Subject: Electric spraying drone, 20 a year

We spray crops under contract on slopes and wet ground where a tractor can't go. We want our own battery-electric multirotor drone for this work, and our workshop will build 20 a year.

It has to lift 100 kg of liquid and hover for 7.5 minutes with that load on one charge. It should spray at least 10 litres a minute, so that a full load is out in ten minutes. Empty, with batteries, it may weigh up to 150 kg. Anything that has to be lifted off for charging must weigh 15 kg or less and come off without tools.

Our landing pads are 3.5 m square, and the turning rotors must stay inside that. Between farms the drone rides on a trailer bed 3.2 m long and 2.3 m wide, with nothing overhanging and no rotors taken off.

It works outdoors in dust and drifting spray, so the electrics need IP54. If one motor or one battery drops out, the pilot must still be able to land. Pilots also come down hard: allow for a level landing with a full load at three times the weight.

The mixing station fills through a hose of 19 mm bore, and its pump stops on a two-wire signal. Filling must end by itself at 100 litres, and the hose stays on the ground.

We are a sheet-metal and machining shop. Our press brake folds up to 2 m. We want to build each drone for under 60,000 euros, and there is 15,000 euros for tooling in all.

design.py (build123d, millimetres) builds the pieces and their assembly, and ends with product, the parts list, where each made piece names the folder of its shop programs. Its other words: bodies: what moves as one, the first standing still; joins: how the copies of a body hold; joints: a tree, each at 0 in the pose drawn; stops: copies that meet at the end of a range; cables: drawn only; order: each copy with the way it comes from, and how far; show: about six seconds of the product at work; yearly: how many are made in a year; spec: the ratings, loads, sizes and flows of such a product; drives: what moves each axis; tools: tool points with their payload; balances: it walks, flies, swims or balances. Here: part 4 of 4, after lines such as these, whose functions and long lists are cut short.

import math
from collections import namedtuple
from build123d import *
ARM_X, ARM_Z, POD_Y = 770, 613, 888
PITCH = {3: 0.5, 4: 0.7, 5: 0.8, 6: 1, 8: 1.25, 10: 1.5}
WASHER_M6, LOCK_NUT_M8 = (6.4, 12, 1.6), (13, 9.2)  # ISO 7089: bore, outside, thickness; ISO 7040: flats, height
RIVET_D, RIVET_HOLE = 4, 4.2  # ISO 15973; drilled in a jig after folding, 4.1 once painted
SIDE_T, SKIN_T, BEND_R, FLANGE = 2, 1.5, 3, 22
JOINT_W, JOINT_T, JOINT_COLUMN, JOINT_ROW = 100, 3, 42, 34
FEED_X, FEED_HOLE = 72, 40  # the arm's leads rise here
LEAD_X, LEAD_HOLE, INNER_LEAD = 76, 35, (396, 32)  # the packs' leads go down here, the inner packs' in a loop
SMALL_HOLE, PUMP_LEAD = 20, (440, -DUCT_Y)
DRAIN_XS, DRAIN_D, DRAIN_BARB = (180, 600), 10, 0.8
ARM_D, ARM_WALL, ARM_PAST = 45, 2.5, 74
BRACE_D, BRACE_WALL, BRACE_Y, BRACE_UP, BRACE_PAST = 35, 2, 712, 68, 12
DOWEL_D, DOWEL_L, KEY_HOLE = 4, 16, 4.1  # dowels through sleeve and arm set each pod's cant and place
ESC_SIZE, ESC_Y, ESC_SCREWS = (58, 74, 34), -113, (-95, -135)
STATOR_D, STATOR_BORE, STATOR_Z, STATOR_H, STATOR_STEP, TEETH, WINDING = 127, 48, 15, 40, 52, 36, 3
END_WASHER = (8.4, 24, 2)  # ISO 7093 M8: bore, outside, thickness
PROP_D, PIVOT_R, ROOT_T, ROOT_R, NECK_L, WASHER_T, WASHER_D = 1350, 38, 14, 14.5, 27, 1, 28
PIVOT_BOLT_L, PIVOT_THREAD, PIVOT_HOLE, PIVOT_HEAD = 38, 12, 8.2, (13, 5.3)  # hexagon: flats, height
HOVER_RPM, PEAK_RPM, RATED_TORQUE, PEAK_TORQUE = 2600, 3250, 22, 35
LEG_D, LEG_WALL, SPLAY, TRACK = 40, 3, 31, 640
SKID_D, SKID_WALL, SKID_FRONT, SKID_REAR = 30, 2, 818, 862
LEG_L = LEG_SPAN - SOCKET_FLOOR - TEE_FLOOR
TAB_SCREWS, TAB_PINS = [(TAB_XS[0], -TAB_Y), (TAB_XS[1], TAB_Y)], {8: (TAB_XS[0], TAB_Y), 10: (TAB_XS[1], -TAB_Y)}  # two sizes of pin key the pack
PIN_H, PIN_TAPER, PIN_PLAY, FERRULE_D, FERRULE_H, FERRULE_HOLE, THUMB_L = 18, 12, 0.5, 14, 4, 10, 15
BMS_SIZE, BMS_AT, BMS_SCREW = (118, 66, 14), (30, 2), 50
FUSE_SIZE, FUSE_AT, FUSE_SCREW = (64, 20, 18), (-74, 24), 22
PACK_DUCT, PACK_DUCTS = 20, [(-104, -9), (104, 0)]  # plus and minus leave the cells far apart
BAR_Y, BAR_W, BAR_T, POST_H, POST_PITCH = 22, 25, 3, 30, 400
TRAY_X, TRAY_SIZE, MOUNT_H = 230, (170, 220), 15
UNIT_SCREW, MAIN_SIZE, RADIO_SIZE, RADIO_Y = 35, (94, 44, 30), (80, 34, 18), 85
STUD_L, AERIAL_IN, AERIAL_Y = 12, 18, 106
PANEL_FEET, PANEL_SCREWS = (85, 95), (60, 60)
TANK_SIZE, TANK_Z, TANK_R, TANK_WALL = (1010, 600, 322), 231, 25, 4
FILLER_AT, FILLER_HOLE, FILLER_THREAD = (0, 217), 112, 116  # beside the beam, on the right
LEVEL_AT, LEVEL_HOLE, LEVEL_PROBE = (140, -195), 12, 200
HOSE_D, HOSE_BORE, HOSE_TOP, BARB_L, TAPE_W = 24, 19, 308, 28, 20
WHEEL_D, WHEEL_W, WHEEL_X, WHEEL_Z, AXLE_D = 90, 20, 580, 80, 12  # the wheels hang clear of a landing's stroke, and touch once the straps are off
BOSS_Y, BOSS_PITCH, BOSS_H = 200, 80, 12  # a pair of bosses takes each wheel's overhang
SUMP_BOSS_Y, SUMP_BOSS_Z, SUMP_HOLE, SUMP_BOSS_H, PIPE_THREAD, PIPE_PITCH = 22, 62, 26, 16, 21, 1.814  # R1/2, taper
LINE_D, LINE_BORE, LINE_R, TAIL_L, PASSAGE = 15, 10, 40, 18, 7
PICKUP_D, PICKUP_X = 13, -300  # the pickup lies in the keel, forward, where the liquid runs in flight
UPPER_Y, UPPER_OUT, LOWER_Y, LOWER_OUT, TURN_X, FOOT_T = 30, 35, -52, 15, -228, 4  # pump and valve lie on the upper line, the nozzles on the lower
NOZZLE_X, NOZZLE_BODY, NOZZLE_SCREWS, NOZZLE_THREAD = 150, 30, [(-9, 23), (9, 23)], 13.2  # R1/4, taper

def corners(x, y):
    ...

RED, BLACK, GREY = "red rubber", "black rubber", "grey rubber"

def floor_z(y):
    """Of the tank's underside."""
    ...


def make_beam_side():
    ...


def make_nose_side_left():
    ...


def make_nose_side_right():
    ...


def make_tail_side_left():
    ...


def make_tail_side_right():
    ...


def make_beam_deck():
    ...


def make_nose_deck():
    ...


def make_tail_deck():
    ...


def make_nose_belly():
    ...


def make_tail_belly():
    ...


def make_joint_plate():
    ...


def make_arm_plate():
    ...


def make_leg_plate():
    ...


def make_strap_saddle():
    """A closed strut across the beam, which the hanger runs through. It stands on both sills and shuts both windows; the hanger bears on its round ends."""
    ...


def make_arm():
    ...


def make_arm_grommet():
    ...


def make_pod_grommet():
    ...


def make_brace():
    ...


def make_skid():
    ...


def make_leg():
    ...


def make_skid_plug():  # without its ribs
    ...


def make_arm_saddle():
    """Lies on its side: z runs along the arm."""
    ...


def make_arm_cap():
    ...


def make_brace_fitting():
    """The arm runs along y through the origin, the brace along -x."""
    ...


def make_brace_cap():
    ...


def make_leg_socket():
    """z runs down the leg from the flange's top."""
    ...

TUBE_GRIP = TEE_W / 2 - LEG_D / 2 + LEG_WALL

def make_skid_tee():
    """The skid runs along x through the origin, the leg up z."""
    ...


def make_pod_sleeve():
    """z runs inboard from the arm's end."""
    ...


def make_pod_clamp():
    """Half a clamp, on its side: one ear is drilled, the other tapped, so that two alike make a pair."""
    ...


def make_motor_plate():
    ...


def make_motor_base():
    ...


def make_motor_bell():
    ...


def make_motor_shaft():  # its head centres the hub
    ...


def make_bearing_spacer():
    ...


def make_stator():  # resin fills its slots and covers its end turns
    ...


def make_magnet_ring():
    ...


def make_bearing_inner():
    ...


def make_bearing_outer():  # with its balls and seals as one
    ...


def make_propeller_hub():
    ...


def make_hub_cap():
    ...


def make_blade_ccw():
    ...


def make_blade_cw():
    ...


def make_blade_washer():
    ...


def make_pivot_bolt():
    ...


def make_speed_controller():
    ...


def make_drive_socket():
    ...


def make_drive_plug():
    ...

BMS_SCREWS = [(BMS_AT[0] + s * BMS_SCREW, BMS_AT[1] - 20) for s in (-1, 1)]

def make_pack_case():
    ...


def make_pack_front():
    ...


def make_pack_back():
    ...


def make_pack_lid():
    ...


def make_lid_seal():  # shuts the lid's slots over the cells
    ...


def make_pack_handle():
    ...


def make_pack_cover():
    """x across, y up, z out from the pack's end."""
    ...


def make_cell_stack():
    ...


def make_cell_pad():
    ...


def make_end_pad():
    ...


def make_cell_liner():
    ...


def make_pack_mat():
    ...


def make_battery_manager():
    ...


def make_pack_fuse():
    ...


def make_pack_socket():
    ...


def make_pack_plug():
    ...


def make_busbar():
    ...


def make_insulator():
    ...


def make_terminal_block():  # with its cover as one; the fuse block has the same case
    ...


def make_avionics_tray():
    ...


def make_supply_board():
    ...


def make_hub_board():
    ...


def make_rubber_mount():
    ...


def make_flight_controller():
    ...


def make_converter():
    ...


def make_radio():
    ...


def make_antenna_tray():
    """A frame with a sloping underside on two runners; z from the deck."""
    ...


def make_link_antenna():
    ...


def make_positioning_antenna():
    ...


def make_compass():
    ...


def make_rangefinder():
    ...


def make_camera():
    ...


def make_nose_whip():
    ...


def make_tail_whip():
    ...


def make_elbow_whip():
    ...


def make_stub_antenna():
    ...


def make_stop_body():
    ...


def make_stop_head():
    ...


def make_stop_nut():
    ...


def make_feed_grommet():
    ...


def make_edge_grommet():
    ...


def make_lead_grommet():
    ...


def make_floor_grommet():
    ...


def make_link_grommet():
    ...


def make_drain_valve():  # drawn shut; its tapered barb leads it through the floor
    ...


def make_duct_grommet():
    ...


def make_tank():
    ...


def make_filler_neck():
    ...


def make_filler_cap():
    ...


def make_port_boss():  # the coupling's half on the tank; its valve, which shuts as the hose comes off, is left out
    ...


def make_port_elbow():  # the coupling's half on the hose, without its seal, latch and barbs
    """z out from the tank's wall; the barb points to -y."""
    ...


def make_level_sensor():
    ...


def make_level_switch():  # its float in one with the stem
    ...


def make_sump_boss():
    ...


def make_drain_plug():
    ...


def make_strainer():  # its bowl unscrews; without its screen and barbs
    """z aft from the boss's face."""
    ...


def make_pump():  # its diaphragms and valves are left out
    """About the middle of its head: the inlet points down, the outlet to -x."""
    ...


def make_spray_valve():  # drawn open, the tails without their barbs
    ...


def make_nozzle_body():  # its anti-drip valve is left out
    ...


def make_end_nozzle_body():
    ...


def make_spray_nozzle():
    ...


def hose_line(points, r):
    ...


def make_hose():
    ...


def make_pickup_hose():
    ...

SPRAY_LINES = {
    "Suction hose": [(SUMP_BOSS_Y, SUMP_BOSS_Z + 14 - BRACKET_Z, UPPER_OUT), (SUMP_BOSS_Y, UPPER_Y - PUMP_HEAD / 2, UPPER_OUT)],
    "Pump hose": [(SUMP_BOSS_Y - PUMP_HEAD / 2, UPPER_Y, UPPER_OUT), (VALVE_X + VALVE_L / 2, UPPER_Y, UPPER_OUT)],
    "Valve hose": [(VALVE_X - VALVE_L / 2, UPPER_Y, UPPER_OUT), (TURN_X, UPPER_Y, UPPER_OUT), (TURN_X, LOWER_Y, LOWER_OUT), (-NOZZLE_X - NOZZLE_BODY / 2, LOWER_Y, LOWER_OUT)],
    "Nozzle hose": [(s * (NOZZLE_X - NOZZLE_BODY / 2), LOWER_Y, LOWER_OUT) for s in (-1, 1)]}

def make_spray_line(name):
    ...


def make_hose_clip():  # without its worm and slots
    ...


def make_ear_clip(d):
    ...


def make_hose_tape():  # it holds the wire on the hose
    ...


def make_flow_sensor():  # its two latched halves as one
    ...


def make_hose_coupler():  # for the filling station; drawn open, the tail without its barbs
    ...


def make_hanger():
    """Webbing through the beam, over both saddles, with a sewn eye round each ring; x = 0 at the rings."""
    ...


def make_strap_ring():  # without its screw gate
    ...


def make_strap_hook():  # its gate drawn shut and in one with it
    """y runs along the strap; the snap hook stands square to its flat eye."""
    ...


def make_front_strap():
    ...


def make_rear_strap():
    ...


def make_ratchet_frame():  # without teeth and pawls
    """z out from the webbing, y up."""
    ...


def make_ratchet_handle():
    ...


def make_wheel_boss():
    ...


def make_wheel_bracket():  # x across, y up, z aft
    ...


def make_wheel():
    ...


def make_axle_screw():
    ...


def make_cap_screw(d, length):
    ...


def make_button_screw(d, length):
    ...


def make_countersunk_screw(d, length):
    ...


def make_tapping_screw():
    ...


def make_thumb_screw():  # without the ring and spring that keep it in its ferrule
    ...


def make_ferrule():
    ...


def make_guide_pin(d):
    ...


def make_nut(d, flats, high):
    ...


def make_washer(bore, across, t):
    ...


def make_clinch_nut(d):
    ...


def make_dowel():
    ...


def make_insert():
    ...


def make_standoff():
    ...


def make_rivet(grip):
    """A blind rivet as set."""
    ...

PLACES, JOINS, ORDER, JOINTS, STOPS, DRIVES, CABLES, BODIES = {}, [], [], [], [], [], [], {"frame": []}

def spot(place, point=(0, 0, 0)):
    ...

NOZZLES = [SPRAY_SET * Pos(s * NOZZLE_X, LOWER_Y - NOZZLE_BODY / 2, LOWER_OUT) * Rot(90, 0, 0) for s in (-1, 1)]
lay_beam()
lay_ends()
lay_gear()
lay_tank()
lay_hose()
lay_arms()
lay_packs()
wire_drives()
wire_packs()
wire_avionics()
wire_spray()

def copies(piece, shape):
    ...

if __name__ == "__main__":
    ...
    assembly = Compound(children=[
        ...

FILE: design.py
        *copies("Floor grommet", make_floor_grommet()),  # Floor grommet
        *copies("Insulator", make_insulator()),  # Insulator
        *copies("Insulator screw", make_button_screw(6, 12)),  # Insulator screw
        *copies("Busbar", make_busbar()),  # Busbar
        *copies("Fuse block", make_terminal_block()),  # Fuse block
        *copies("Terminal block", make_terminal_block()),  # Terminal block
        *copies("Terminal screw", make_cap_screw(6, 16)),  # Terminal screw
        *copies("Beam side", make_beam_side()),  # Beam side
        *copies("Strap saddle", make_strap_saddle()),  # Strap saddle
        *copies("Beam deck", make_beam_deck()),  # Beam deck
        *copies("Pack nut", make_clinch_nut(6)),  # Pack nut
        *copies("Lead grommet", make_lead_grommet()),  # Lead grommet
        *copies("Drain valve", make_drain_valve()),  # Drain valve
        *copies("Pack mat", make_pack_mat()),  # Pack mat

        *copies("Nose side right", make_nose_side_right()),  # Nose side right
        *copies("Deck nut", make_clinch_nut(4)),  # Deck nut
        *copies("Joint plate", make_joint_plate()),  # Joint plate
        *copies("Joint rivet", make_rivet(JOINT_T + SIDE_T)),  # Joint rivet
        *copies("Bulkhead rivet", make_rivet(JOINT_T + 2 * SIDE_T)),  # Bulkhead rivet
        *copies("Nose side left", make_nose_side_left()),  # Nose side left
        *copies("Arm plate", make_arm_plate()),  # Arm plate
        *copies("Leg plate", make_leg_plate()),  # Leg plate
        *copies("Leg socket", make_leg_socket()),  # Leg socket
        *copies("Socket screw", make_button_screw(6, 20)),  # Socket screw
        *copies("Joint screw", make_button_screw(4, 12)),  # Joint screw
        *copies("Tail side left", make_tail_side_left()),  # Tail side left
        *copies("Tail side right", make_tail_side_right()),  # Tail side right
        *copies("Avionics tray", make_avionics_tray()),  # Avionics tray
        *copies("Standoff", make_standoff()),  # Standoff
        *copies("Hub board", make_hub_board()),  # Hub board
        *copies("Supply board", make_supply_board()),  # Supply board
        *copies("Small screw", make_cap_screw(3, 6)),  # Small screw
        *copies("Flight controller", make_flight_controller()),  # Flight controller
        *copies("Radio", make_radio()),  # Radio
        *copies("Nose belly", make_nose_belly()),  # Nose belly
        *copies("Camera", make_camera()),  # Camera
        *copies("Stud nut", make_nut(8, *LOCK_NUT_M8)),  # Stud nut
        *copies("Nose whip", make_nose_whip()),  # Nose whip
        *copies("Rangefinder", make_rangefinder()),  # Rangefinder
        *copies("Rubber mount", make_rubber_mount()),  # Rubber mount
        *copies("Mount screw", make_button_screw(4, 6)),  # Mount screw
        *copies("Nose deck", make_nose_deck()),  # Nose deck
        *copies("Feed grommet", make_feed_grommet()),  # Feed grommet
        *copies("Edge grommet", make_edge_grommet()),  # Edge grommet
        *copies("Link grommet", make_link_grommet()),  # Link grommet
        *copies("Positioning antenna", make_positioning_antenna()),  # Positioning antenna
        *copies("Compass", make_compass()),  # Compass
        *copies("Antenna tray", make_antenna_tray()),  # Antenna tray
        *copies("Link antenna", make_link_antenna()),  # Link antenna
        *copies("Antenna screw", make_button_screw(4, 12)),  # Antenna screw
        *copies("Tray screw", make_tapping_screw()),  # Tray screw
        *copies("Deck screw", make_button_screw(4, 8)),  # Deck screw
        *copies("Converter", make_converter()),  # Converter
        *copies("Tail belly", make_tail_belly()),  # Tail belly
        *copies("Elbow whip", make_elbow_whip()),  # Elbow whip
        *copies("Stub antenna", make_stub_antenna()),  # Stub antenna
        *copies("Tail deck", make_tail_deck()),  # Tail deck
        *copies("Tail whip", make_tail_whip()),  # Tail whip
        *copies("Stop button", make_stop_body()),  # Stop button
        *copies("Stop button head", make_stop_head()),  # Stop button head
        *copies("Stop button nut", make_stop_nut()),  # Stop button nut
        *copies("Tank", make_tank()),  # Tank
        *copies("Filler neck", make_filler_neck()),  # Filler neck
        *copies("Port boss", make_port_boss()),  # Port boss
        *copies("Level sensor", make_level_sensor()),  # Level sensor
        *copies("Level switch", make_level_switch()),  # Level switch
        *copies("Sump boss", make_sump_boss()),  # Sump boss
        *copies("Drain plug", make_drain_plug()),  # Drain plug
        *copies("Wheel boss", make_wheel_boss()),  # Wheel boss
        *copies("Pump", make_pump()),  # Pump
        *copies("Strainer", make_strainer()),  # Strainer
        *copies("Pickup hose", make_pickup_hose()),  # Pickup hose
        *copies("Filler cap", make_filler_cap()),  # Filler cap
        *copies("Port elbow", make_port_elbow()),  # Port elbow
        *copies("Wheel bracket", make_wheel_bracket()),  # Wheel bracket
        *copies("Bracket screw", make_button_screw(8, 12)),  # Bracket screw
        *copies("Wheel", make_wheel()),  # Wheel
        *copies("Axle screw", make_axle_screw()),  # Axle screw
        *copies("Axle nut", make_nut(10, 16, 11.4)),  # Axle nut
        *copies("Hanger", make_hanger()),  # Hanger
        *copies("Strap ring", make_strap_ring()),  # Strap ring
        *copies("Strap hook", make_strap_hook()),  # Strap hook
        *copies("Front strap", make_front_strap()),  # Front strap
        *copies("Rear strap", make_rear_strap()),  # Rear strap
        *copies("Ratchet", make_ratchet_frame()),  # Ratchet
        *copies("Ratchet handle", make_ratchet_handle()),  # Ratchet handle
        *copies("Skid", make_skid()),  # Skid
        *copies("Skid tee", make_skid_tee()),  # Skid tee
        *copies("Leg", make_leg()),  # Leg
        *copies("Skid plug", make_skid_plug()),  # Skid plug
        *copies("Leg bolt", make_cap_screw(6, 60)),  # Leg bolt
        *copies("Lock nut", make_nut(6, 10, 7)),  # Lock nut
        *copies("Arm saddle", make_arm_saddle()),  # Arm saddle
        *copies("Arm", make_arm()),  # Arm
        *copies("Arm grommet", make_arm_grommet()),  # Arm grommet
        *copies("Arm key screw", make_button_screw(4, 25)),  # Arm key screw
        *copies("Arm cap", make_arm_cap()),  # Arm cap
        *copies("Arm clamp screw", make_cap_screw(6, 50)),  # Arm clamp screw
        *copies("Brace", make_brace()),  # Brace
        *copies("Brace fitting", make_brace_fitting()),  # Brace fitting
        *copies("Washer", make_washer(*WASHER_M6)),  # Washer
        *copies("Brace screw", make_cap_screw(6, 25)),  # Brace screw
        *copies("Brace insert", make_insert()),  # Brace insert
        *copies("Brace cap", make_brace_cap()),  # Brace cap
        *copies("Tube rivet", make_rivet(TUBE_GRIP)),  # Tube rivet
        *copies("Pod sleeve", make_pod_sleeve()),  # Pod sleeve
        *copies("Pod grommet", make_pod_grommet()),  # Pod grommet
        *copies("Motor base", make_motor_base()),  # Motor base
        *copies("Bearing outer ring", make_bearing_outer()),  # Bearing outer ring
        *copies("Bearing inner ring", make_bearing_inner()),  # Bearing inner ring
        *copies("Stator", make_stator()),  # Stator
        *copies("Motor bell", make_motor_bell()),  # Motor bell
        *copies("Magnet ring", make_magnet_ring()),  # Magnet ring
        *copies("Motor shaft", make_motor_shaft()),  # Motor shaft
        *copies("Bearing spacer", make_bearing_spacer()),  # Bearing spacer
        *copies("Shaft washer", make_washer(*END_WASHER)),  # Shaft washer
        *copies("Shaft screw", make_button_screw(8, 16)),  # Shaft screw
        *copies("Motor plate", make_motor_plate()),  # Motor plate
        *copies("Pod clamp", make_pod_clamp()),  # Pod clamp
        *copies("Plate screw", make_countersunk_screw(5, 12)),  # Plate screw
        *copies("Pod dowel", make_dowel()),  # Pod dowel
        *copies("Motor screw", make_cap_screw(6, 16)),  # Motor screw
        *copies("Speed controller", make_speed_controller()),  # Speed controller
        *copies("Pod clamp screw", make_cap_screw(5, 25)),  # Pod clamp screw
        *copies("Drive socket", make_drive_socket()),  # Drive socket
        *copies("Drive plug", make_drive_plug()),  # Drive plug
        *copies("Propeller hub", make_propeller_hub()),  # Propeller hub
        *copies("Hub screw", make_cap_screw(5, 20)),  # Hub screw
        *copies("Blade washer", make_blade_washer()),  # Blade washer
        *copies("Blade anticlockwise", make_blade_ccw()),  # Blade anticlockwise
        *copies("Hub cap", make_hub_cap()),  # Hub cap
        *copies("Pivot bolt", make_pivot_bolt()),  # Pivot bolt
        *copies("Pivot nut", make_nut(8, *LOCK_NUT_M8)),  # Pivot nut
        *copies("Blade clockwise", make_blade_cw()),  # Blade clockwise
        *copies("Pack case", make_pack_case()),  # Pack case
        *copies("Cell liner", make_cell_liner()),  # Cell liner
        *copies("Cell stack", make_cell_stack()),  # Cell stack
        *copies("Cell pad", make_cell_pad()),  # Cell pad
        *copies("End pad", make_end_pad()),  # End pad
        *copies("Pack front", make_pack_front()),  # Pack front
        *copies("Cover nut", make_clinch_nut(3)),  # Cover nut
        *copies("Battery manager", make_battery_manager()),  # Battery manager
        *copies("Pack fuse", make_pack_fuse()),  # Pack fuse
        *copies("Pack socket", make_pack_socket()),  # Pack socket
        *copies("Pack cover", make_pack_cover()),  # Pack cover
        *copies("Cover screw", make_cap_screw(3, 8)),  # Cover screw
        *copies("Duct grommet", make_duct_grommet()),  # Duct grommet
        *copies("Pack lid", make_pack_lid()),  # Pack lid
        *copies("Lid seal", make_lid_seal()),  # Lid seal
        *copies("Lid screw", make_button_screw(4, 8)),  # Lid screw
        *copies("Pack back", make_pack_back()),  # Pack back
        *copies("Case nut", make_clinch_nut(4)),  # Case nut
        *copies("Case screw", make_button_screw(4, 6)),  # Case screw
        *copies("Pack handle", make_pack_handle()),  # Pack handle
        *copies("Handle screw", make_button_screw(4, 10)),  # Handle screw
        *copies("Dark pack case", make_pack_case()),  # Dark pack case
        *copies("Dark pack front", make_pack_front()),  # Dark pack front
        *copies("Orange pack cover", make_pack_cover()),  # Orange pack cover
        *copies("Orange pack lid", make_pack_lid()),  # Orange pack lid
        *copies("Small guide pin", make_guide_pin(min(TAB_PINS))),  # Small guide pin
        *copies("Large guide pin", make_guide_pin(max(TAB_PINS))),  # Large guide pin
        *copies("Screw ferrule", make_ferrule()),  # Screw ferrule
        *copies("Thumb screw", make_thumb_screw()),  # Thumb screw
        *copies("Pack plug", make_pack_plug()),  # Pack plug
        *copies("Hose", make_hose()),  # Hose
        *copies("Hose clip", make_hose_clip()),  # Hose clip
        *copies("Hose tape", make_hose_tape()),  # Hose tape
        *copies("Red hose tape", make_hose_tape()),  # Red hose tape
        *copies("Hose coupler", make_hose_coupler()),  # Hose coupler
        *copies("Flow sensor", make_flow_sensor()),  # Flow sensor
        *copies("Spray valve", make_spray_valve()),  # Spray valve
        *copies("Nozzle body", make_nozzle_body()),  # Nozzle body
        *copies("End nozzle body", make_end_nozzle_body()),  # End nozzle body
        *copies("Spray nozzle", make_spray_nozzle()),  # Spray nozzle
        *copies("Spray nut", make_clinch_nut(4)),  # Spray nut
        *copies("Spray screw", make_button_screw(4, 10)),  # Spray screw
        *copies("Suction hose", make_spray_line("Suction hose")),  # Suction hose
        *copies("Pump hose", make_spray_line("Pump hose")),  # Pump hose
        *copies("Valve hose", make_spray_line("Valve hose")),  # Valve hose
        *copies("Nozzle hose", make_spray_line("Nozzle hose")),  # Nozzle hose
        *copies("Ear clip", make_ear_clip(LINE_D)),  # Ear clip
    ])


def made(folder, material, finish, **more):
    return {"folder": folder, "material": material, "finish": finish, **more}


def bought(name, material, finish, grams, *threads, **more):
    return {"bought": name, "material": material, "finish": finish, "grams": grams, **({"threads": list(threads)} if threads else {}), **more}


def thread(male, d, z0, z1, at=(0, 0), pitch=None):
    return {"male": male, "d": d, "pitch": pitch or PITCH[d], "from": [*at, z0], "to": [*at, z1]}


def carbon_tube(d, wall, length, how="cut"):
    return bought(f"roll-wrapped carbon tube {d} x {wall}, {how} to {length:.0f}", "carbon fibre", CARBON, round(1.55e-3 * math.pi * (d - wall) * wall * length))


def aerial(name, grams):
    return bought(name, "ABS", PLASTIC, grams, thread(True, 8, 0, -STUD_L))


def cased(name, grams, at=((-UNIT_SCREW, 0), (UNIT_SCREW, 0))):
    return bought(name, "ABS", PLASTIC, grams, *(thread(False, 3, 0, 6, p) for p in at))


def blind_rivet(length, grams):
    return bought(f"sealed blind rivet {RIVET_D} x {length}, ISO 15973, dome head", "aluminium", "aluminium", grams, set=True)


def guide_pin(d, grams):
    return bought(f"tapered locating pin {d} x {PIN_H}, M6, with thread lock", "stainless steel", "stainless steel", grams, thread(True, 6, 0, -6))


def nozzle_holder(tails):
    mouth = [(0, y - NOZZLE_BODY / 2, LOWER_OUT) for y in (0, 11)]
    return bought(f"nozzle body Rc1/4 with anti-drip valve and {tails}", "PP", PLASTIC, 30, {"male": False, "d": NOZZLE_THREAD, "pitch": 1.337, "from": mouth[0], "to": mouth[1]})


def stainless(size, lock=""):
    return {"bought": size + lock, "material": "stainless steel", "finish": "stainless steel"}


def sealing_grommet(across, opening, grams):
    return bought(f"pierceable blind grommet for a {across} mm {opening}, {SKIN_T} mm panel", "rubber EPDM", BLACK, grams, flexible=True)


LOCK, PATCH = " with thread lock", " with nylon patch"  # the patch where liquid lock would meet plastics or contacts
TAPE = ", taper thread sealed with PTFE tape"
SHEET, BAR, STRONG = "aluminium 5052-H32", "aluminium 6061-T6", "aluminium 7075-T6"
PALE, SLATE, COAL, ORANGE, SILVER = "#8591a1 paint", "#4b5462 paint", "#22252b paint", "#e4502b paint", "#b4bdc6 paint"
ANODISED, CARBON, PLASTIC, WEBBING, NATURAL = "black anodised", "#15161a plastic", "#1b1c20 plastic", "#2f6fc4 plastic", "#eceae4 plastic"
MOTOR_KIT = f"frameless outrunner motor kit {STATOR_D} x {STATOR_H}, stator potted to {WINDING} mm past its core, 60 KV, 66.6 V, {RATED_TORQUE} N m (140 A, 6.8 kW) lasting, {PEAK_TORQUE} N m (220 A, 13 kW) peak"
STOP = "latching emergency stop button M16, mushroom head 30, two NO contacts, IP65"
COUPLING = f"dry-break quick coupling with FKM seals and latch: spin-weld tank half, elbow with {HOSE_BORE} mm hose tail"
CONNECTOR, SNAP_HOOK, RATCHET = "keyed two-pole power connector, 150 A, 300 A peak", "snap hook with screw-gate ring for 25 mm webbing, 5 kN", "ratchet buckle for 25 mm webbing, 8 kN"
ROTORS = [drive["joint"] for drive in DRIVES]
STRAIGHT = {joint["name"]: round(sum(joint["range"]) / 2, 1) for joint in JOINTS if "range" in joint}  # the blades swing out as they spin up

product = {
    "name": "Agricultural spraying multirotor drone",
    "yearly": 20,
    "pieces": {
        "Beam side": made("beam_side", SHEET, PALE),
        "Nose side left": made("nose_side_left", SHEET, PALE),
        "Nose side right": made("nose_side_right", SHEET, PALE),
        "Tail side left": made("tail_side_left", SHEET, PALE),
        "Tail side right": made("tail_side_right", SHEET, PALE),
        "Joint plate": made("joint_plate", SHEET, PALE),
        "Beam deck": made("beam_deck", SHEET, COAL),
        "Beam floor": made("beam_floor", SHEET, COAL),
        "Nose deck": made("nose_deck", SHEET, COAL),
        "Tail deck": made("tail_deck", SHEET, COAL),
        "Nose belly": made("nose_belly", SHEET, COAL),
        "Tail belly": made("tail_belly", SHEET, COAL),
        "Bulkhead": made("bulkhead", SHEET, "aluminium"),
        "Tank bearer": made("tank_bearer", SHEET, COAL),
        "Tank pad": made("tank_pad", "rubber EPDM", BLACK),
        "Strap saddle": made("strap_saddle", "PA12", PLASTIC),
        "Arm plate": made("arm_plate", STRONG, ANODISED),
        "Leg plate": made("leg_plate", STRONG, ANODISED),
        "Arm saddle": made("arm_saddle", BAR, ANODISED),
        "Arm cap": made("arm_cap", STRONG, ANODISED),
        "Brace fitting": made("brace_fitting", "PA12", PLASTIC),
        "Brace cap": made("brace_cap", "PA12", PLASTIC),
        "Leg socket": made("leg_socket", BAR, ANODISED),
        "Skid tee": made("skid_tee", BAR, ANODISED),
        "Arm": carbon_tube(ARM_D, ARM_WALL, 2 * (POD_Y + ARM_PAST), "drilled and cut"),
        "Brace": carbon_tube(BRACE_D, BRACE_WALL, 2 * (ARM_X + BRACE_PAST), "drilled and cut"),
        "Leg": carbon_tube(LEG_D, LEG_WALL, LEG_L, "drilled and cut"),
        "Skid": carbon_tube(SKID_D, SKID_WALL, SKID_FRONT + SKID_REAR),
        "Skid plug": bought(f"ribbed plug for round tube {SKID_D} x {SKID_WALL}", "LDPE", PLASTIC, 4),
        "Pod sleeve": made("pod_sleeve", BAR, "aluminium"),
        "Pod clamp": made("pod_clamp", STRONG, ANODISED),
        "Motor plate": made("motor_plate", BAR, ANODISED),
        "Motor base": made("motor_base", BAR, ANODISED),
        "Motor bell": made("motor_bell", BAR, ANODISED),
        "Motor shaft": made("motor_shaft", "stainless steel 303", "stainless steel"),
        "Stator": bought(MOTOR_KIT, "steel", "#3a2a20 paint", 1800),
        "Magnet ring": bought(MOTOR_KIT, "steel", "steel", 510),
        "Bearing outer ring": {"bought": "BEARING 6003"},  # 2RS, clearance C3
        "Bearing inner ring": {"bought": "BEARING 6003"},  # 2RS, clearance C3
        "Bearing spacer": made("bearing_spacer", BAR, "aluminium"),
        "Shaft washer": bought("large washer ISO 7093 M8, A2", "stainless steel", "stainless steel", 6),
        "Shaft screw": stainless("ISO7380 M8x16", LOCK),
        "Speed controller": bought("potted sensorless speed controller 80 V, 150 A lasting, 250 A peak, pulse and CAN inputs", "aluminium", ANODISED, 320, *(thread(False, 4, 0, 9, (0, y - ESC_Y)) for y in ESC_SCREWS)),
        "Drive socket": bought(CONNECTOR + ", socket", "PA6", "#f0602a plastic", 21),
        "Drive plug": bought(CONNECTOR + ", plug", "PA6", "#f0602a plastic", 21),
        "Propeller hub": made("propeller_hub", STRONG, ANODISED),
        "Hub cap": made("hub_cap", STRONG, ANODISED),
        "Blade anticlockwise": bought("folding carbon blade for a 53 x 18 propeller, CCW", "carbon fibre", "#262a33 plastic", 270),
        "Blade clockwise": bought("folding carbon blade for a 53 x 18 propeller, CW", "carbon fibre", "#262a33 plastic", 270),
        "Blade washer": bought(f"nylon washer {PIVOT_HOLE} x {WASHER_D} x {WASHER_T}", "PA6", PLASTIC, 0.7),
        "Pivot bolt": bought(f"hexagon-head blade bolt M8 x {PIVOT_BOLT_L}, 12.9, zinc flake, plain shank", "steel", "zinc steel", 18, thread(True, 8, PIVOT_THREAD - PIVOT_BOLT_L, -PIVOT_BOLT_L)),
        "Pivot nut": stainless("ISO7040 M8"),  # sets the blade's friction
        "Pack case": made("pack_case", SHEET, PALE),
        "Dark pack case": made("pack_case", SHEET, SLATE),
        "Pack front": made("pack_front", SHEET, ORANGE),
        "Dark pack front": made("pack_front", SHEET, SLATE),
        "Pack back": made("pack_back", SHEET, SLATE),
        "Pack lid": made("pack_lid", SHEET, SILVER),
        "Orange pack lid": made("pack_lid", SHEET, ORANGE),
        "Pack cover": made("pack_cover", "PA12", PALE),
        "Orange pack cover": made("pack_cover", "PA12", ORANGE),
        "Pack handle": made("pack_handle", "stainless steel 304", "stainless steel"),
        "Pack mat": made("pack_mat", "rubber EPDM", BLACK),
        "Lid seal": made("lid_seal", "rubber EPDM", BLACK),
        "Cell pad": made("cell_pad", "foam", GREY),
        "End pad": made("end_pad", "foam", GREY),
        "Cell liner": made("cell_liner", "foam", GREY),
        "Cell stack": bought("lithium pouch battery 18S, 66.6 V 35 Ah, 8 C lasting, 15 C peak, with thermistors", "aluminium", "aluminium", 11000),
        "Battery manager": cased("battery protection module 18S, 300 A lasting, 600 A peak, latching, with on key, trip input, precharge, balancing and display", 260, [(x - BMS_AT[0], y - BMS_AT[1]) for x, y in BMS_SCREWS]),
        "Pack fuse": cased("slow fuse 300 A 80 V in its holder", 70, ((-FUSE_SCREW, 0), (FUSE_SCREW, 0))),
        "Pack socket": bought("keyed battery socket 300 A lasting, 500 A peak, with signal pins", "PBT-GF30", PLASTIC, 80),
        "Pack plug": bought("keyed battery plug 300 A lasting, 500 A peak, with signal pins and pull handle", "PBT-GF30", PLASTIC, 120),
        "Thumb screw": bought(f"captive knurled thumb screw M6 x {THUMB_L}, spring-loaded, A2, black", "stainless steel", "blackened steel", 22, thread(True, 6, 0, -THUMB_L)),
        "Screw ferrule": bought(f"self-clinching ferrule for a captive screw M6, hole {FERRULE_HOLE}", "stainless steel", "stainless steel", 4),
        "Small guide pin": guide_pin(min(TAB_PINS), 6),
        "Large guide pin": guide_pin(max(TAB_PINS), 9),
        "Busbar": made("busbar", "copper", ORANGE),
        "Insulator": bought(f"busbar standoff insulator {POST_H} high, M6 both ends", "bakelite", "#a02820 plastic", 22, thread(False, 6, 0, 11), thread(False, 6, POST_H, POST_H - 11)),
        "Fuse block": bought("covered fuse block 80 V, 600 A lasting, 1000 A peak, with four 150 A and two 10 A fuses", "PBT-GF30", "red plastic", 290),
        "Terminal block": bought("covered eight-way terminal block 80 V, 600 A lasting, 1000 A peak", "PBT-GF30", PLASTIC, 230),
        "Avionics tray": made("avionics_tray", SHEET, "aluminium"),
        "Rubber mount": bought("rubber buffer mount 15 x 15 M4, two tapped holes", "rubber", BLACK, 6, thread(False, 4, 0, 5.5), thread(False, 4, MOUNT_H, MOUNT_H - 5.5)),
        "Supply board": made("supply_board", "FR4", "green"),
        "Hub board": made("hub_board", "FR4", "green"),
        "Flight controller": cased("flight controller with three inertial sensors, 5 V 4 W", 120),
        "Converter": cased("fused DC converter 48-80 V to 24 V 10 A", 190),
        "Radio": cased("telemetry radio with RTK receiver, 5 V 2 W", 55),
        "Antenna tray": made("antenna_tray", "PA12", PLASTIC),
        "Link antenna": bought("flat panel data link antenna 24 V 36 W", "ASA", "#c9d3e0 plastic", 850, *(thread(False, 4, 0, 8, p) for p in corners(*PANEL_SCREWS))),
        "Positioning antenna": aerial("helical satellite positioning antenna, M8 stud", 30),
        "Compass": aerial("compass puck 5 V, M8 stud", 8),
        "Rangefinder": aerial("laser rangefinder 5 V, M8 stud", 14),
        "Camera": aerial("dome camera 5 V 2 W, M8 stud", 110),
        "Nose whip": aerial("hinged whip antenna 900 MHz, M8 stud", 22),
        "Tail whip": aerial("whip antenna 2.4 GHz, M8 stud", 10),
        "Elbow whip": aerial("hinged whip antenna 868 MHz, M8 stud", 18),
        "Stub antenna": aerial("stub antenna 1090 MHz, M8 stud", 5),
        "Stop button": bought(STOP, "PA6", "yellow plastic", 14, thread(True, 16, 0, -12, pitch=1)),
        "Stop button head": bought(STOP, "PA6", "red plastic", 6),
        "Stop button nut": bought(STOP, "PA6", PLASTIC, 1, thread(False, 16, 0, 4, pitch=1)),
        "Feed grommet": sealing_grommet(FEED_HOLE, "slot", 10),
        "Edge grommet": sealing_grommet(LEAD_HOLE, "slot", 9),
        "Lead grommet": sealing_grommet(LEAD_HOLE, "hole", 6),
        "Floor grommet": sealing_grommet(SMALL_HOLE, "hole", 2),
        "Link grommet": sealing_grommet(SMALL_HOLE, "hole", 2),
        "Duct grommet": bought(f"pierceable blind grommet for a {PACK_DUCT} mm hole, {SIDE_T} mm panel", "rubber EPDM", BLACK, 2, flexible=True),
        "Drain valve": bought(f"snap-in one-way drain valve for a {DRAIN_D} mm hole", "rubber EPDM", BLACK, 0.5, flexible=True),
        "Arm grommet": bought("rubber edge strip, cut to the slot", "rubber EPDM", BLACK, 2, flexible=True),
        "Pod grommet": bought("rubber edge strip, cut to the hole", "rubber EPDM", BLACK, 1, flexible=True),
        "Tank": made("tank", "HDPE", NATURAL),
        "Filler neck": bought("spin-weld filler neck 100 mm", "HDPE", NATURAL, 70, thread(True, FILLER_THREAD, 6, 30, pitch=6)),
        "Filler cap": bought("vented tank cap 100 mm, with gasket", "PP", PLASTIC, 110, thread(False, FILLER_THREAD, -24, 0, pitch=6)),
        "Port boss": bought(COUPLING, "HDPE", PLASTIC, 40),
        "Port elbow": bought(COUPLING, "PP", PLASTIC, 40),
        "Level sensor": bought(f"spin-weld capacitive level probe {LEVEL_PROBE} mm, two-wire, with switching output and sealed plugs, IP68", "HDPE", PLASTIC, 45),
        "Wheel boss": bought("spin-weld boss with M8 insert", "HDPE", NATURAL, 14, thread(False, 8, BOSS_H, BOSS_H - 10)),
        "Level switch": bought("spin-weld float switch with two separate contacts and sealed plugs, IP68", "HDPE", PLASTIC, 45),
        "Sump boss": bought("spin-weld tank boss Rc1/2", "HDPE", NATURAL, 12, thread(False, PIPE_THREAD, SUMP_BOSS_H, -TANK_WALL, pitch=PIPE_PITCH)),
        "Drain plug": bought("drain plug R1/2" + TAPE, "PP", PLASTIC, 9, thread(True, PIPE_THREAD, 0, -SUMP_BOSS_H, pitch=PIPE_PITCH)),
        "Strainer": bought("elbow suction strainer 50 mesh, with screw bowl and two hose tails, R1/2" + TAPE, "PP", PLASTIC, 35, thread(True, PIPE_THREAD, 0, -SUMP_BOSS_H, pitch=PIPE_PITCH)),
        "Pickup hose": bought(f"PVC suction hose {PICKUP_D - 4} x {PICKUP_D}", "PVC", "#c3d0de plastic", 70, flexible=True, tube=PICKUP_D),
        "Pump": bought("self-priming diaphragm pump 24 V 70 W, 12 L/min at 1.5 bar, with relief valve and sealed plug, IP67", "PP", PLASTIC, 650),
        "Flow sensor": bought(f"clamp-on flow sensor 5 V for {LINE_D} mm hose, with sealed plug", "PC", "#9aa2ab plastic", 30),
        "Spray valve": bought("solenoid valve 24 V 10 W, normally closed, with hose tails and sealed plug", "PP", PLASTIC, 190),
        "Nozzle body": nozzle_holder("two hose tails"),
        "End nozzle body": nozzle_holder("one hose tail"),
        "Spray nozzle": bought("flat fan nozzle 110-20, ISO 10625, 5.6 L/min at 1.5 bar, R1/4" + TAPE, "PP", "red plastic", 3, thread(True, NOZZLE_THREAD, 0, -10, pitch=1.337)),
        **{name: bought(f"braided EPDM spray hose {LINE_BORE} x {LINE_D}, cut to {hose_line(way, LINE_R).length:.0f}", "rubber EPDM", BLACK, round(0.125 * hose_line(way, LINE_R).length), flexible=True, tube=LINE_D)
           for name, way in SPRAY_LINES.items()},
        "Ear clip": bought("ear clip 15.7 with interlock, stainless", "stainless steel", "stainless steel", 2),
        "Hose": bought(f"clear PVC hose {HOSE_BORE} x {HOSE_D}", "PVC", "#c3d0de plastic", 430, flexible=True, tube=HOSE_D),
        "Hose clip": bought("worm-drive hose clip 16-27, stainless", "stainless steel", "stainless steel", 14),
        "Hose tape": bought(f"PVC tape {TAPE_W} wide, black", "PVC", PLASTIC, 2, flexible=True),
        "Red hose tape": bought(f"PVC tape {TAPE_W} wide, red", "PVC", "red plastic", 2, flexible=True),
        "Hose coupler": bought(f"dry-break quick coupler with {HOSE_BORE} mm hose tail and two signal contacts", "PP", PLASTIC, 45),
        "Hanger": bought("polyester webbing sling 25 mm, 8 kN, with sewn eyes", "webbing", WEBBING, 20, flexible=True),
        "Front strap": bought("polyester lashing strap 25 mm, 8 kN", "webbing", WEBBING, 50, flexible=True),
        "Rear strap": bought("polyester lashing strap 25 mm, 8 kN, trimmed", "webbing", WEBBING, 48, flexible=True),
        "Strap ring": bought(SNAP_HOOK, "steel", "blackened steel", 18),
        "Strap hook": bought(SNAP_HOOK, "steel", "blackened steel", 34),
        "Ratchet": bought(RATCHET, "steel", "#b89a45 paint", 120),
        "Ratchet handle": bought(RATCHET, "steel", PLASTIC, 70),
        "Wheel bracket": made("wheel_bracket", SHEET, COAL),
        "Wheel": bought(f"solid rubber wheel {WHEEL_D} x {WHEEL_W}, plain bore {AXLE_D}", "PP", PLASTIC, 130),
        "Axle screw": bought("shoulder screw 12 x 20, M10, ISO 7379, A2", "stainless steel", "stainless steel", 42, thread(True, 10, 0, -16)),
        "Axle nut": stainless("ISO7040 M10"),
        "Rivet": blind_rivet(9.5, 0.8),
        "Joint rivet": blind_rivet(11, 0.9),
        "Bulkhead rivet": blind_rivet(12.5, 1),
        "Tube rivet": bought(f"blind rivet {RIVET_D} x 10, ISO 15983, A2, dome head", "stainless steel", "stainless steel", 1.3, set=True),
        "Small screw": stainless("ISO4762 M3x6", PATCH),
        "Cover screw": stainless("ISO4762 M3x8", PATCH),
        "Hub screw": stainless("ISO4762 M5x20", LOCK),
        "Pod clamp screw": stainless("ISO4762 M5x25", LOCK),
        "Terminal screw": stainless("ISO4762 M6x16", PATCH),
        "Motor screw": stainless("ISO4762 M6x16", LOCK),
        "Brace screw": stainless("ISO4762 M6x25", PATCH),
        "Arm clamp screw": stainless("ISO4762 M6x50", LOCK),
        "Leg bolt": stainless("ISO4762 M6x60"),
        "Mount screw": stainless("ISO7380 M4x6", LOCK),
        "Case screw": stainless("ISO7380 M4x6", LOCK),
        "Deck screw": stainless("ISO7380 M4x8", LOCK),
        "Lid screw": stainless("ISO7380 M4x8", LOCK),
        "Handle screw": stainless("ISO7380 M4x10", LOCK),
        "Spray screw": stainless("ISO7380 M4x10", PATCH),
        "Joint screw": stainless("ISO7380 M4x12", LOCK),
        "Arm key screw": stainless("ISO7380 M4x25", LOCK),
        "Insulator screw": stainless("ISO7380 M6x12", PATCH),
        "Socket screw": stainless("ISO7380 M6x20", LOCK),
        "Bracket screw": stainless("ISO7380 M8x12", LOCK),
        "Plate screw": stainless("ISO10642 M5x12", LOCK),
        "Antenna screw": stainless("ISO7380 M4x12", PATCH),
        "Tray screw": stainless("TAPPING 4.2x13"),
        "Lock nut": stainless("ISO7040 M6"),
        "Washer": stainless("ISO7089 M6"),
        "Pod dowel": stainless(f"ISO2338 {DOWEL_D}x{DOWEL_L}"),
        "Brace insert": {"bought": "INSERT M6x12"},
        "Stud nut": stainless("ISO7040 M8"),
        "Cover nut": {"bought": "CLINCH M3"},
        "Deck nut": {"bought": "CLINCH M4"},
        "Case nut": {"bought": "CLINCH M4"},
        "Spray nut": {"bought": "CLINCH M4"},
        "Pack nut": {"bought": "CLINCH M6"},
        "Standoff": {"bought": "STANDOFF M3x8"},
    },
    "bodies": BODIES,
    "joins": JOINS,
    "joints": JOINTS,
    "stops": STOPS,
    "drives": DRIVES,
    "tools": [{"on": "Tank-1", "at": [0, 0, TANK_Z], "payload_kg": 100}],
    "balances": True,
    "cables": CABLES,
    "order": ORDER,
    "show": [{"move": dict.fromkeys(ROTORS, 360) | STRAIGHT, "seconds": 2}, {"move": dict.fromkeys(ROTORS, 3600), "seconds": 4, "steady": True}],
    "spec": {
        "grams": 125000,
        "volts": 66.6, "watts": 44000, "run_hours": 0.125, "use": "outdoor", "rpm": HOVER_RPM,  # estimates for hover, with 100 kg in the tank
        "ip": 54,  # the beam's seams and screwed decks are bedded in sealant, which is left out
        "flows": [{"of": "water", "bar": 1.5, "in": [PICKUP_X + 3, 0, floor_z(0) + TANK_WALL + PICKUP_D / 2], "out": spot(nozzle, (0, 0, 10)), "bore": 2.5} for nozzle in NOZZLES],
    },
}
